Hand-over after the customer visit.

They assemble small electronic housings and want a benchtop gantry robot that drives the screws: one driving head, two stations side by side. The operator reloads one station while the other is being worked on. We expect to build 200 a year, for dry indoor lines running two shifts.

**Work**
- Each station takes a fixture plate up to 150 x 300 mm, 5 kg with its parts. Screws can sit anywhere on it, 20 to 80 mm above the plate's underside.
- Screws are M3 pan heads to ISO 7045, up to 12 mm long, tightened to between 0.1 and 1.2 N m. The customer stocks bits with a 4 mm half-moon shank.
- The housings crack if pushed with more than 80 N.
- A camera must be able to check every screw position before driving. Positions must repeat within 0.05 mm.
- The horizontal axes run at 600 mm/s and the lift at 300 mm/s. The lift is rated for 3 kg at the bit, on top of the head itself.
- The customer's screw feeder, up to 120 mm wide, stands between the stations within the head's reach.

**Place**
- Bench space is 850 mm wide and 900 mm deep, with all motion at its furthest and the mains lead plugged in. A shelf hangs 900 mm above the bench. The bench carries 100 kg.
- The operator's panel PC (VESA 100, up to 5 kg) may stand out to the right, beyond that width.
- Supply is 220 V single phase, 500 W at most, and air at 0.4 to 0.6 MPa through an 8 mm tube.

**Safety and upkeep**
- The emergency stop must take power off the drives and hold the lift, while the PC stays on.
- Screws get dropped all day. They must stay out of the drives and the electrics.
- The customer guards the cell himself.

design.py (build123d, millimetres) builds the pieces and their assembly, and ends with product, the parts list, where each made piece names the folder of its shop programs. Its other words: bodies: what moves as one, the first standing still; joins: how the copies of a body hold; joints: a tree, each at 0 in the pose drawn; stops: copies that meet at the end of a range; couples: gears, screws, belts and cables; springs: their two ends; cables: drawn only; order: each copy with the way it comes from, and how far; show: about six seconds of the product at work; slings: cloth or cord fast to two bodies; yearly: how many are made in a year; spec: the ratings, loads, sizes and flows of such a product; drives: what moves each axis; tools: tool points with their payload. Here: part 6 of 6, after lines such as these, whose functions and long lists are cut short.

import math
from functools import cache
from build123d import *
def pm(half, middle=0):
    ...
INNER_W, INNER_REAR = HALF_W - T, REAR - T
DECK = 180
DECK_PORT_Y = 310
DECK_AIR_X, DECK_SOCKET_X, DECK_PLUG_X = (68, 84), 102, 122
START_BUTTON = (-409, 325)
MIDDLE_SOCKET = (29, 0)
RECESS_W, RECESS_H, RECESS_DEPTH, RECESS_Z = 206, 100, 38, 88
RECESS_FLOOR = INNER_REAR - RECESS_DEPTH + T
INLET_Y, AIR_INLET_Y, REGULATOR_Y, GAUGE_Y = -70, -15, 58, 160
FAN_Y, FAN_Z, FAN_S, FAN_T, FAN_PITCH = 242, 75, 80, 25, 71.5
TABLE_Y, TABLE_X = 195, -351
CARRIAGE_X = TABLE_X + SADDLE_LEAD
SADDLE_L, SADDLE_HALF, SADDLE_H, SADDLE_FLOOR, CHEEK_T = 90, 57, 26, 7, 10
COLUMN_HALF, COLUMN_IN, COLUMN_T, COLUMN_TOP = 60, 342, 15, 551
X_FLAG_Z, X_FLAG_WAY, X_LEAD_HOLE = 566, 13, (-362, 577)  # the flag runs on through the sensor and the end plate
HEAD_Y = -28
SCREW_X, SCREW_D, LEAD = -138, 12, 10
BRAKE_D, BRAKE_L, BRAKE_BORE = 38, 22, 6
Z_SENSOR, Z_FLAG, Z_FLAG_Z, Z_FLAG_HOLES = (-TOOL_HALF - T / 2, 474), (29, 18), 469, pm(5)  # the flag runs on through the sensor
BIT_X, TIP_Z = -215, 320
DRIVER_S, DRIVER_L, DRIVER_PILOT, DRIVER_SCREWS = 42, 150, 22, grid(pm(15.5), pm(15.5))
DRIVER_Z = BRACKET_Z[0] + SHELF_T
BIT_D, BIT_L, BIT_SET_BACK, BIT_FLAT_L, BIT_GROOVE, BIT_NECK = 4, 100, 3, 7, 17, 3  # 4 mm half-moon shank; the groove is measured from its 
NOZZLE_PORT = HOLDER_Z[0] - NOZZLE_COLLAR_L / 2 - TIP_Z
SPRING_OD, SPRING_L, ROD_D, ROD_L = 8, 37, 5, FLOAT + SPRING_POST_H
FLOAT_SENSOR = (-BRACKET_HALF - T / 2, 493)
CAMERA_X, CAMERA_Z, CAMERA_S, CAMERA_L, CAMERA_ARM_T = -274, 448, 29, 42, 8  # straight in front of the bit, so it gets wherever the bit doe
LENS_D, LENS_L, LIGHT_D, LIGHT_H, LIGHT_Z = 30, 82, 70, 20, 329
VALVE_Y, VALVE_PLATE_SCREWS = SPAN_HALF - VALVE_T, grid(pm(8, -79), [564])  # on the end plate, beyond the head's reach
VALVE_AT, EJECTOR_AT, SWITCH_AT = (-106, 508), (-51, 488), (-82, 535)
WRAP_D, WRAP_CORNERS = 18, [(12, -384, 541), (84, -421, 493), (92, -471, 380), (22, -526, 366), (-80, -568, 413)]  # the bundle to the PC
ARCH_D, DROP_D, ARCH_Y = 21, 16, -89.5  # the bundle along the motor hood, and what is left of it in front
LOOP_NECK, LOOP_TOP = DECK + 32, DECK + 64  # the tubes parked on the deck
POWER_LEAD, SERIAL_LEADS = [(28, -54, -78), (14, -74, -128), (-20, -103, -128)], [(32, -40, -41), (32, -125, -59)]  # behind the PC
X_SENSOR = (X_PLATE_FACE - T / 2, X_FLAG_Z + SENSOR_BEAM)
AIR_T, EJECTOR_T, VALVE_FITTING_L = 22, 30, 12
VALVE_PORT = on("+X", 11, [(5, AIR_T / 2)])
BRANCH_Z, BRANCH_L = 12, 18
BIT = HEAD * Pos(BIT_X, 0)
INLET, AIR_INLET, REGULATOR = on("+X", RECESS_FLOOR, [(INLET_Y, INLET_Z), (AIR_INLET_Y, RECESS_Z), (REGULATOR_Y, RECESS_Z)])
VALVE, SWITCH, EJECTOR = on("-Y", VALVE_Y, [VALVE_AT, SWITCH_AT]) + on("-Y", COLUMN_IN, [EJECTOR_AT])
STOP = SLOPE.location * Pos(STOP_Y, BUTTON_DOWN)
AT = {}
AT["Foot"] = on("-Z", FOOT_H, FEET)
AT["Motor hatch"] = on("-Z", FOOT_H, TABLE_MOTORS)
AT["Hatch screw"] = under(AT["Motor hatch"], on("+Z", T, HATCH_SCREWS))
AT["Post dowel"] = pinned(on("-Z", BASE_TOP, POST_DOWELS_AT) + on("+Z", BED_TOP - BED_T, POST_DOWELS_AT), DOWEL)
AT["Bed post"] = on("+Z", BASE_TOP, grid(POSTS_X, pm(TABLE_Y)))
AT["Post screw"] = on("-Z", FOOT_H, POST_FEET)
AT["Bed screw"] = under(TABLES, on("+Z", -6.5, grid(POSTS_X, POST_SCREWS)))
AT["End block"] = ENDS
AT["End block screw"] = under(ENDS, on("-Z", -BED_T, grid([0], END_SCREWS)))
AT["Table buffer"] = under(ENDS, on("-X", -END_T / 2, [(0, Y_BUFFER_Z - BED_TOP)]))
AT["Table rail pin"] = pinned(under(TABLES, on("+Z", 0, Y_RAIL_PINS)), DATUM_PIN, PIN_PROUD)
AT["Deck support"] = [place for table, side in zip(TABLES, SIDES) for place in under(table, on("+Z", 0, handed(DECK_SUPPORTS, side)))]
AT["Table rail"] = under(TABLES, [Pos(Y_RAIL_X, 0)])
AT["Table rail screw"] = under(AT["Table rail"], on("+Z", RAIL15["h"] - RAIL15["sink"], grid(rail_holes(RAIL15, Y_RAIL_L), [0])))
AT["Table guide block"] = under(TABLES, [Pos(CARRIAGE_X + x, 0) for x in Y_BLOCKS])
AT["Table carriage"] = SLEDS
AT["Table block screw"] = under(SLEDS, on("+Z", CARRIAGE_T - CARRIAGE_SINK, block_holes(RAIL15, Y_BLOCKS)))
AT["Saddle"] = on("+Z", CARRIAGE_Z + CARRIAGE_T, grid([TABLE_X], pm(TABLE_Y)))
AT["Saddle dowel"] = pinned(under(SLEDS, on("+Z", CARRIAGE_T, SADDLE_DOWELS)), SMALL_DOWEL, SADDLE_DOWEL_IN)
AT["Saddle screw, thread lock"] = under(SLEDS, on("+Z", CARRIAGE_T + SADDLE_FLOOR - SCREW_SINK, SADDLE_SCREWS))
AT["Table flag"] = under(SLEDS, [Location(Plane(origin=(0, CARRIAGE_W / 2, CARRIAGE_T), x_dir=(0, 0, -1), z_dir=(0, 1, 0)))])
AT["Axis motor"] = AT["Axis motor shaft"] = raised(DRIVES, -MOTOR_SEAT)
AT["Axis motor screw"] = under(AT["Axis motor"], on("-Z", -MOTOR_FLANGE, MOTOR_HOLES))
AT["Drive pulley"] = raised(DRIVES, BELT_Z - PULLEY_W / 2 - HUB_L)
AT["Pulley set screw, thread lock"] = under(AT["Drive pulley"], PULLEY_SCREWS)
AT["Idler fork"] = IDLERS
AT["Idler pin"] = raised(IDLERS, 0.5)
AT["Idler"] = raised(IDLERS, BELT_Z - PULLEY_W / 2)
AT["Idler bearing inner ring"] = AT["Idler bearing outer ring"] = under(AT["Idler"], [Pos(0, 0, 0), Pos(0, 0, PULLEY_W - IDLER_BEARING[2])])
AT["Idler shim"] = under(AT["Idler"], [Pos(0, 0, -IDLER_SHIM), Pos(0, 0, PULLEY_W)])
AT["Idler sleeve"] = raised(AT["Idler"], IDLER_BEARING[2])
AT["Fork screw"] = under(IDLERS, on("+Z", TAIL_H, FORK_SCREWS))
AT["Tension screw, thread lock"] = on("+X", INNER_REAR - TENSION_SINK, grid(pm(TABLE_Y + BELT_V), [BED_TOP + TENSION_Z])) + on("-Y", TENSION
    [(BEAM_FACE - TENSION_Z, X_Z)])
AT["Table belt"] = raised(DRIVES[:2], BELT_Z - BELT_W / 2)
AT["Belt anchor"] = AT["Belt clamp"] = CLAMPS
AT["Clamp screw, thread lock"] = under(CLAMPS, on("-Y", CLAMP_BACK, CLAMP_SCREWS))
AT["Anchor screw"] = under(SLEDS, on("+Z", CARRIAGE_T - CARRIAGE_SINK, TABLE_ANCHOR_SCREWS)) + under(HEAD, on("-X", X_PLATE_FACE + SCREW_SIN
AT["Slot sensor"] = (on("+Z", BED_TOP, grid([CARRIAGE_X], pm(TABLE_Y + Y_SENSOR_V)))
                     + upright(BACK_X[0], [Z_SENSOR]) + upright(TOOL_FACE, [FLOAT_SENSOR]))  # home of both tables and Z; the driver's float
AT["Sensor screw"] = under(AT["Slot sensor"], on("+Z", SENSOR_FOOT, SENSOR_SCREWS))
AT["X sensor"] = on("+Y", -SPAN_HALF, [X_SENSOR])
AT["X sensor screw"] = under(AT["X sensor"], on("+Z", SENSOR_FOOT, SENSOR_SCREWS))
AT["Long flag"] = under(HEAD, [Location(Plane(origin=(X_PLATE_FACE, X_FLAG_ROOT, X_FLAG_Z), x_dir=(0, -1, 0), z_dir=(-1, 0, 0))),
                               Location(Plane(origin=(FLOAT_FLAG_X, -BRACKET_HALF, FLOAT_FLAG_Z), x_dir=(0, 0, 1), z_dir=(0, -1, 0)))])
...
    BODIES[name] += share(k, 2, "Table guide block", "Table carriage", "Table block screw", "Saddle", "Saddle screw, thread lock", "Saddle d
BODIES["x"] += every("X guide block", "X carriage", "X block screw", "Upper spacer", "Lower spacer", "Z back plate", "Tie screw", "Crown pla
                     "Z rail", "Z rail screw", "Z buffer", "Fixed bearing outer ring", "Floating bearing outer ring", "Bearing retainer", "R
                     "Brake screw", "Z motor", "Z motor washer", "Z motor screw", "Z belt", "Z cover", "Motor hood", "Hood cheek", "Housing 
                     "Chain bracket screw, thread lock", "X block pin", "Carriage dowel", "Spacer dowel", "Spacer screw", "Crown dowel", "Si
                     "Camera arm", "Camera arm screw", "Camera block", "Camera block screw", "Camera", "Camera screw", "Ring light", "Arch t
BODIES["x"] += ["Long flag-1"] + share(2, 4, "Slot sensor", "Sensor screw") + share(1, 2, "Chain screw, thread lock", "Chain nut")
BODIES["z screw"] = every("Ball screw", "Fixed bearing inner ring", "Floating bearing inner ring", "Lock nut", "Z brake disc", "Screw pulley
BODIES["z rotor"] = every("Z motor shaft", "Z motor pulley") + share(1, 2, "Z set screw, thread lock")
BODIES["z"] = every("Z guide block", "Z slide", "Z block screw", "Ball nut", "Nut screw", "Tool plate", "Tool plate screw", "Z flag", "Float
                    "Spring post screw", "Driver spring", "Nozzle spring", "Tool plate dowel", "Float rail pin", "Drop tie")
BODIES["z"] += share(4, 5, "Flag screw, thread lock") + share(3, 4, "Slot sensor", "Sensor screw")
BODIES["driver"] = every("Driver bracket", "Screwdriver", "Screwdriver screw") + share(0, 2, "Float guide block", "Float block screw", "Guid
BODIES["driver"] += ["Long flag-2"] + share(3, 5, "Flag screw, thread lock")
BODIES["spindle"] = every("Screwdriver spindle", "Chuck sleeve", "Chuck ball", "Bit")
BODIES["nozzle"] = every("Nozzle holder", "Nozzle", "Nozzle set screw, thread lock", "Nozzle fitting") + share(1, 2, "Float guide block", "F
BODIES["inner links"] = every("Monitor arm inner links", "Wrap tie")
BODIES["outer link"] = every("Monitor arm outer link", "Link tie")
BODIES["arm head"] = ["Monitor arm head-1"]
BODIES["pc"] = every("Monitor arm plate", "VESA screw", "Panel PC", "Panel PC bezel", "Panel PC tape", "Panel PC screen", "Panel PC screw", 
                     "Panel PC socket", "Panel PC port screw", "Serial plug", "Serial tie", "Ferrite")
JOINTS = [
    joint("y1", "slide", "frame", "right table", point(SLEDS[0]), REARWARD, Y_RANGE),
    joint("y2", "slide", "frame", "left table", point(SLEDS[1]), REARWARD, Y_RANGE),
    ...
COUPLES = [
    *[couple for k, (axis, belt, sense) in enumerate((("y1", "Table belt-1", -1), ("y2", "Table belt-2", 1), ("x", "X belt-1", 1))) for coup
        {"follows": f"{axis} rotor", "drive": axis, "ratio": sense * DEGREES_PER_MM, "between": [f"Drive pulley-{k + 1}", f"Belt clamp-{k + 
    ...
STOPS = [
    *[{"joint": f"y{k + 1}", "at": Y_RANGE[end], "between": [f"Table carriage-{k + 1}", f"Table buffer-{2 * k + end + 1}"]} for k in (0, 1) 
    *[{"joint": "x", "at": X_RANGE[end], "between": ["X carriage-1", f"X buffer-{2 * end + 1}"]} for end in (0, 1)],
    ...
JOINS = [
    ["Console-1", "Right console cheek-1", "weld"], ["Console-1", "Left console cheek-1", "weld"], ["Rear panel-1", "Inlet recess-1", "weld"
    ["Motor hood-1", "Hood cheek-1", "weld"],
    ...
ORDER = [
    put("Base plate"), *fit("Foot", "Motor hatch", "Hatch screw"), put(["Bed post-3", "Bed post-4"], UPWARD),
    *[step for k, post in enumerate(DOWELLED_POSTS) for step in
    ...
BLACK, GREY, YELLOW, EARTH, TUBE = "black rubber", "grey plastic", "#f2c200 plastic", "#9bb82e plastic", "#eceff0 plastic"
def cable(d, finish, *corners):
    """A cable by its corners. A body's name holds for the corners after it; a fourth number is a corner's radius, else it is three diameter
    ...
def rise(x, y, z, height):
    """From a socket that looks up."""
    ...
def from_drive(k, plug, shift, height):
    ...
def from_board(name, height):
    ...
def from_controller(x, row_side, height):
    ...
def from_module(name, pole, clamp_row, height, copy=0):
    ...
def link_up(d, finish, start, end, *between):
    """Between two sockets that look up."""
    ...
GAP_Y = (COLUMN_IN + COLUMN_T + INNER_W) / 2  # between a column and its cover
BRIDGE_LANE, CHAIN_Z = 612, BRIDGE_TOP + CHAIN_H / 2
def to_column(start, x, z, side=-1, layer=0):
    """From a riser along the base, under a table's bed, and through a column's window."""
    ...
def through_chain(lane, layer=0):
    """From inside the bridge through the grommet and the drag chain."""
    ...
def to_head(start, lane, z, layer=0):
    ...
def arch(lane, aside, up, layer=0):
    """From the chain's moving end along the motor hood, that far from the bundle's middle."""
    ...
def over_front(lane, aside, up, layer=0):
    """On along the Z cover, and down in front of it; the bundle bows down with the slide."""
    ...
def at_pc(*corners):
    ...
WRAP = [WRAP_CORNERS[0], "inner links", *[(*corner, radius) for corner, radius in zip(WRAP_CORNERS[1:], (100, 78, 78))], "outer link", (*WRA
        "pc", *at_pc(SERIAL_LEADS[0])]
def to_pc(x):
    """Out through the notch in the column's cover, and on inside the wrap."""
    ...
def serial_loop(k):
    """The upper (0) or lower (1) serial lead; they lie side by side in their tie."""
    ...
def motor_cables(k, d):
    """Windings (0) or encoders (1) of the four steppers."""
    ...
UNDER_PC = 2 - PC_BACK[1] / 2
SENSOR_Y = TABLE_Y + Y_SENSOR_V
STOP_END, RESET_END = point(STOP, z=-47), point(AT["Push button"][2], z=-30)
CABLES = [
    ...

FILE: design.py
    link_up(3, BLACK, from_module("Fuse terminals", 2, -1, 130), from_module("Safety relay", 3, -1, 130)),
    link_up(4, BLACK, from_module("Fuse terminals", 1, -1, 160), from_controller(26, -1, 160)),
    link_up(4, BLACK, from_module("Fuse terminals", 0, -1, 153), from_board("supply", 153)),
    *[cable(3, BLACK, *from_module("Fuse terminals", pole, -1, 112), *over, (90, side * 100, 116), (110, side * FAN_Y, FAN_Z + 39), (INNER_REAR - FAN_T, side * FAN_Y, FAN_Z + 39))
      for pole, side, over in ((3, -1, []), (4, 1, [(-140, -100, 112), (-110, 100, 116)]))],
    cable(5, BLACK, STOP_END, point(STOP, z=-68), (-451, -100, 90), *from_module("Safety relay", 0, -1, 135)[::-1]),
    cable(4, BLACK, RESET_END, point(AT["Push button"][2], z=-50), (-444, 0, 100), *from_module("Safety relay", 0, 1, 130)[::-1]),
    *[link_up(3, BLACK, from_module("Safety relay", 2 + k, 1, 130), from_module("Contactor", 0, 1, 130, k)) for k in (0, 1)],  # coils
    link_up(2, BLACK, from_module("Safety relay", 0, 1, 136), from_module("Contactor", 4, 1, 136)),  # mirror contacts
    link_up(2, BLACK, from_module("Contactor", 4, -1, 114), from_module("Contactor", 4, -1, 114, 1)),
    link_up(2, BLACK, from_module("Contactor", 4, 1, 139, 1), from_module("Safety relay", 1, 1, 139)),
    link_up(3, BLACK, from_module("Safety relay", 3, 1, 146), from_drive(4, 2, -8, 146)),  # enables
    *[link_up(3, BLACK, from_drive(k + 1, 2, -5, 134), from_drive(k, 2, -8, 134)) for k in range(4)],
    link_up(3, BLACK, from_module("Safety relay", 1, -1, 128), from_controller(16, -1, 128)),
    link_up(1, GREY, from_board("controller", 90), from_controller(-13, 1, 90)),
    *[link_up(4, GREY, from_controller(x, 1, 166), from_drive(k, 2, 0, 166 - 3 * (k == 4))) for k, x in enumerate((-44, -35, 9, 18, 35))],
    *motor_cables(0, 6), *motor_cables(1, 5),
    *[cable(4, BLACK, *from_board(name, 112), (-436 - 12 * k, 16, 112), (-436 - 12 * k, side * START_BUTTON[1], 112),
            *rise(START_BUTTON[0], side * START_BUTTON[1], DECK - 30, 112)[::-1])
      for k, (name, side) in enumerate((("right start", -1), ("left start", 1)))],
    *[cable(3, BLACK, *from_board(name, 135), (CARRIAGE_X - 22, side * 140, 147), (CARRIAGE_X - 22, side * SENSOR_Y, 147), (CARRIAGE_X - 3, side * SENSOR_Y, 147))
      for name, side in (("y1 home", -1), ("y2 home", 1))],
    *[cable(4, BLACK, *from_board(name, z), (-150 + 6 * side, 16, z), (-100, side * 150, 112), (-100, side * DECK_PORT_Y, 112),
            *rise(DECK_SOCKET_X, side * DECK_PORT_Y, DECK - 12, 125)[::-1])
      for name, side, z in (("right feeder", -1, 124), ("left feeder", 1, 112))],
    link_up(4, BLACK, from_board("middle feeder", 118), rise(*MIDDLE_SOCKET, DECK - 12, 118)),
    *[link_up(2, finish, rise(DECK_SOCKET_X + 3, y + v, DECK - 12, 150), rise(DECK_PLUG_X, y + v, DECK - 16, 150)) for y in pm(DECK_PORT_Y) for v,
      finish in ((-3, BLACK), (3, "red plastic"))],
    cable(3, BLACK, *to_column(from_board("x home", 108), -24, 90), (-24, -GAP_Y, X_LEAD_HOLE[1]), (-38, *X_LEAD_HOLE), (-60, *X_LEAD_HOLE), (X_SENSOR[0] + 6.5, -364, X_LEAD_HOLE[1] - 2)),
    *[cable(3, BLACK, *to_column(start, x, 90, 1), (x + 4, GAP_Y, 546), (x + 4, y, 546), *end) for start, x, y, end in (
        (from_board("vacuum", 108), 0, 336, [(-62, 338, SWITCH_AT[1] + 6), point(SWITCH, 13, 6, 20)]),
        ([*from_board("valve", 108), (-290, -12, 108)], 5, 332, [(-50, 339, 547), (VALVE_AT[0] - 19, 339, 547), point(VALVE, -19, 15.5, 14)]))],
    link_up(4, BLACK, from_board("brake", 152), from_module("Safety relay", 1, 1, 152)),
    cable(4, BLACK, *to_head(from_module("Safety relay", 2, -1, 130), 55, 92, -2.4), *arch(55, 1, -8.5, -2.4), (-124, ARCH_Y + 1, 768, 30), (-124, ARCH_Y, 545),
          (-105, ARCH_Y, 510), (-105, ARCH_Y, 481), (-105, HEAD_Y, 481), (SCREW_X + BRAKE_D / 2, HEAD_Y, 481)),
    cable(3, BLACK, *to_head(from_board("z home", 108), 55, 108, 2.4), *arch(55, -5, -7.5, 2.4), (-118, ARCH_Y - 3, 766, 26), (-126, ARCH_Y - 3, 540),
          (-126, ARCH_Y - 3, Z_SENSOR[1]), (-126, HEAD_Y + Z_SENSOR[0] - 6.7, Z_SENSOR[1])),
    cable(3, BLACK, *to_head(from_board("float", 108), 50.5, 92, -2.4), *over_front(50.5, 5.5, 3.5, -2.4), (-205, HEAD_Y - 26, 640), (-176, HEAD_Y - 26, 600),
          (-176, HEAD_Y - 26, FLOAT_SENSOR[1] + 3)),
    cable(3, BLACK, *to_head([*from_board("light", 108), (-282, -7, 108)], 50.5, 108, 2.4), *over_front(50.5, -3.5, -5, 2.4), "x", (CAMERA_X + 22, HEAD_Y - 20, 530),
          (CAMERA_X + 22, HEAD_Y - 20, LIGHT_Z + LIGHT_H)),
    cable(7, BLACK, *to_head(from_drive(4, 1, 0, 150), 45, 100), *over_front(45, 3.5, -3), "driver", (BIT_X, HEAD_Y, 630), (BIT_X, HEAD_Y, DRIVER_Z + DRIVER_L + 12)),
    cable(5, BLACK, *to_column(from_module("Fuse terminals", 5, -1, 128), -18, 120), *to_pc(-7), *at_pc(*POWER_LEAD, (*POWER_LEAD[-1][:2], UNDER_PC))),
    cable(5, YELLOW, *to_column(from_controller(-26, -1, 160), -12, 120), *to_pc(-1), *at_pc((30, -47, -62), (20, -40, -128), (-20, -26, -128), (-20, -26, UNDER_PC))),
    cable(5, BLACK, *to_column(from_drive(4, 2, 8, 150), -6, 120), *to_pc(5), *serial_loop(0)),
    cable(5, BLACK, *to_column(from_controller(44, 1, 155), -12, 110), *to_pc(11), *serial_loop(1)),
    cable(5, BLACK, "pc", *at_pc((-20, -8, UNDER_PC), (-20, -8, -130), (16, -36, -130), (26, -50, -62)), WRAP[-1], "outer link", WRAP[-3], "inner links", *WRAP[4:1:-1],
          "frame", *to_pc(17)[2::-1], (17, -GAP_Y, BRIDGE_LANE),
          *through_chain(38.5), *over_front(38.5, -5.5, 1), "x", (CAMERA_X, HEAD_Y, 530), (CAMERA_X, HEAD_Y, CAMERA_Z + CAMERA_L + 16)),
    cable(WRAP_D, BLACK, *WRAP),
    cable(8, TUBE, point(AIR_INLET, z=-14), (53, AIR_INLET_Y, RECESS_Z), (53, REGULATOR_Y, RECESS_Z), point(REGULATOR, z=-42)),
    cable(4, TUBE, point(REGULATOR, 20, 0, -30), (RECESS_FLOOR - 30, GAUGE_Y, RECESS_Z), point(GAUGE, z=-34)),
    *[cable(4, TUBE, point(MANIFOLD, side * BRANCH_L, 0, BRANCH_Z), *over, (RECESS_FLOOR - 30, side * 150, 120), (DECK_AIR_X[1], side * DECK_PORT_Y, 120),
            (DECK_AIR_X[1], side * DECK_PORT_Y, DECK - 14)) for side, over in ((-1, [point(MANIFOLD, -40, 0, BRANCH_Z), (RECESS_FLOOR - 30, INLET_Y, 132)]), (1, []))],
    *[link_up(4, TUBE, *[rise(x, y, DECK + 11, DECK + 16) for x in DECK_AIR_X],
              *[(sum(DECK_AIR_X) / 2, y + v, z) for v, z in ((-1.5, LOOP_NECK), (-26, LOOP_TOP), (26, LOOP_TOP), (1.5, LOOP_NECK))]) for y in pm(DECK_PORT_Y)],
    cable(6, TUBE, point(MANIFOLD, 0, BRANCH_L, BRANCH_Z), (-12, REGULATOR_Y, 120), (-12, 150, 100), (-12, GAP_Y, 100), (-12, GAP_Y, 575), (-12, 317, 575), (-12, 317, VALVE_AT[1] + 5),
          (-64, 317, VALVE_AT[1] + 5), point(VALVE * VALVE_PORT[0], z=VALVE_FITTING_L + 19), point(VALVE * VALVE_PORT[0], z=VALVE_FITTING_L)),
    cable(4, TUBE, point(VALVE, 0, -15, AIR_T / 2), point(VALVE, 0, -33.5, AIR_T / 2), point(EJECTOR, -8, -13.5, AIR_T / 2)),
    cable(4, TUBE, point(EJECTOR, -8, 8, 4), (SWITCH_AT[0], VALVE_Y - 20, EJECTOR_AT[1] + 8), point(SWITCH, 0, -10, 20)),
    cable(6, TUBE, point(EJECTOR, 8, 0, 22), (-12, COLUMN_IN - 22, EJECTOR_AT[1]), (-12, 298, 540), (-12, 298, 573), (-12, 240, 573), (32.4, -100, BRIDGE_LANE),
          *through_chain(32.4), *over_front(32.4, 0, 5), (-252, 32, 650), "nozzle", (BIT_X, 32, 455), (BIT_X, 32, TIP_Z + NOZZLE_PORT), point(NOZZLE_FITTING, z=16)),
]
BELT_FORCE = dict(rated=83, peak=135, speed=600)  # half of 1.9 N m on the pulley; the drives' current limit keeps the peak within the belt's pull

product = {
    "name": "Benchtop gantry screw-fastening robot",
    "yearly": 200,
    "pieces": PIECES,
    "bodies": BODIES,
    "joins": JOINS,
    "joints": JOINTS,
    "stops": STOPS,
    "couples": COUPLES,
    "springs": [{"copy": f"{name} spring-1", "from": ["z", point(seat, z=SPRING_L)], "to": [body, point(seat)]}
                for name, body, seat in zip(("Driver", "Nozzle"), ("driver", "nozzle"), AT["Guide rod"])],
    "slings": [["Drag chain-1", "frame", "x"]],
    "drives": [
        *[{"joint": axis, "by": [f"Axis motor-{k}", f"Axis motor shaft-{k}"], **BELT_FORCE} for k, axis in enumerate(("y1", "y2", "x"), 1)],
        {"joint": "z", "by": ["Z motor-1", "Z motor shaft-1"], "rated": 140, "peak": 400, "speed": 300, "brake": True},  # a third of 1.2 N m, 15 mm a turn
        {"joint": "spindle", "by": ["Screwdriver-1", "Screwdriver spindle-1"], "rated": 0.45, "peak": 1.2, "speed": 12000},
    ],
    "tools": [{"on": "Bit-1", "at": point(BIT, z=TIP_Z + BIT_SET_BACK), "payload_kg": 3},  # the Z slide's rating, put at the bit
              *[{"on": f"Saddle-{k}", "at": point(place, z=SADDLE_H), "payload_kg": 5} for k, place in enumerate(AT["Saddle"], 1)]],
    "cables": CABLES,
    "order": ORDER,
    "show": [
        {"move": {"y1": BIT_X - TABLE_X, "x": -TABLE_Y - HEAD_Y}, "seconds": 0.9},
        {"move": {"z": -80}, "seconds": 0.5},
        {"move": {"spindle": 1440, "nozzle float": 6.5, "driver float": 4, "z": -90}, "seconds": 0.7},
        {"move": {"z": 0, "nozzle float": 0, "driver float": 0}, "seconds": 0.5},
        {"move": {"x": TABLE_Y - HEAD_Y, "y1": 0, "y2": 260}, "seconds": 1.2},
        {"move": {"z": -80, "y2": BIT_X - TABLE_X}, "seconds": 0.6},
        {"move": {"spindle": 2880, "nozzle float": 6.5, "driver float": 4, "z": -90}, "seconds": 0.7},
        {"move": {"z": 0, "nozzle float": 0, "driver float": 0}, "seconds": 0.5},
        {"move": {"x": 0, "y2": 0}, "seconds": 0.9},
    ],
    "spec": {"grams": 85000,
             "volts": 220, "watts": 500, "mates": [["Monitor arm plate-1", "VESA 100"]],
             "flows": [{"of": "air", "bar": 0.8, "in": point(BIT, z=TIP_Z + 1), "out": point(NOZZLE_FITTING, z=14)}]},  # the nozzle's vacuum, 0.8 bar at most below the room's air
}
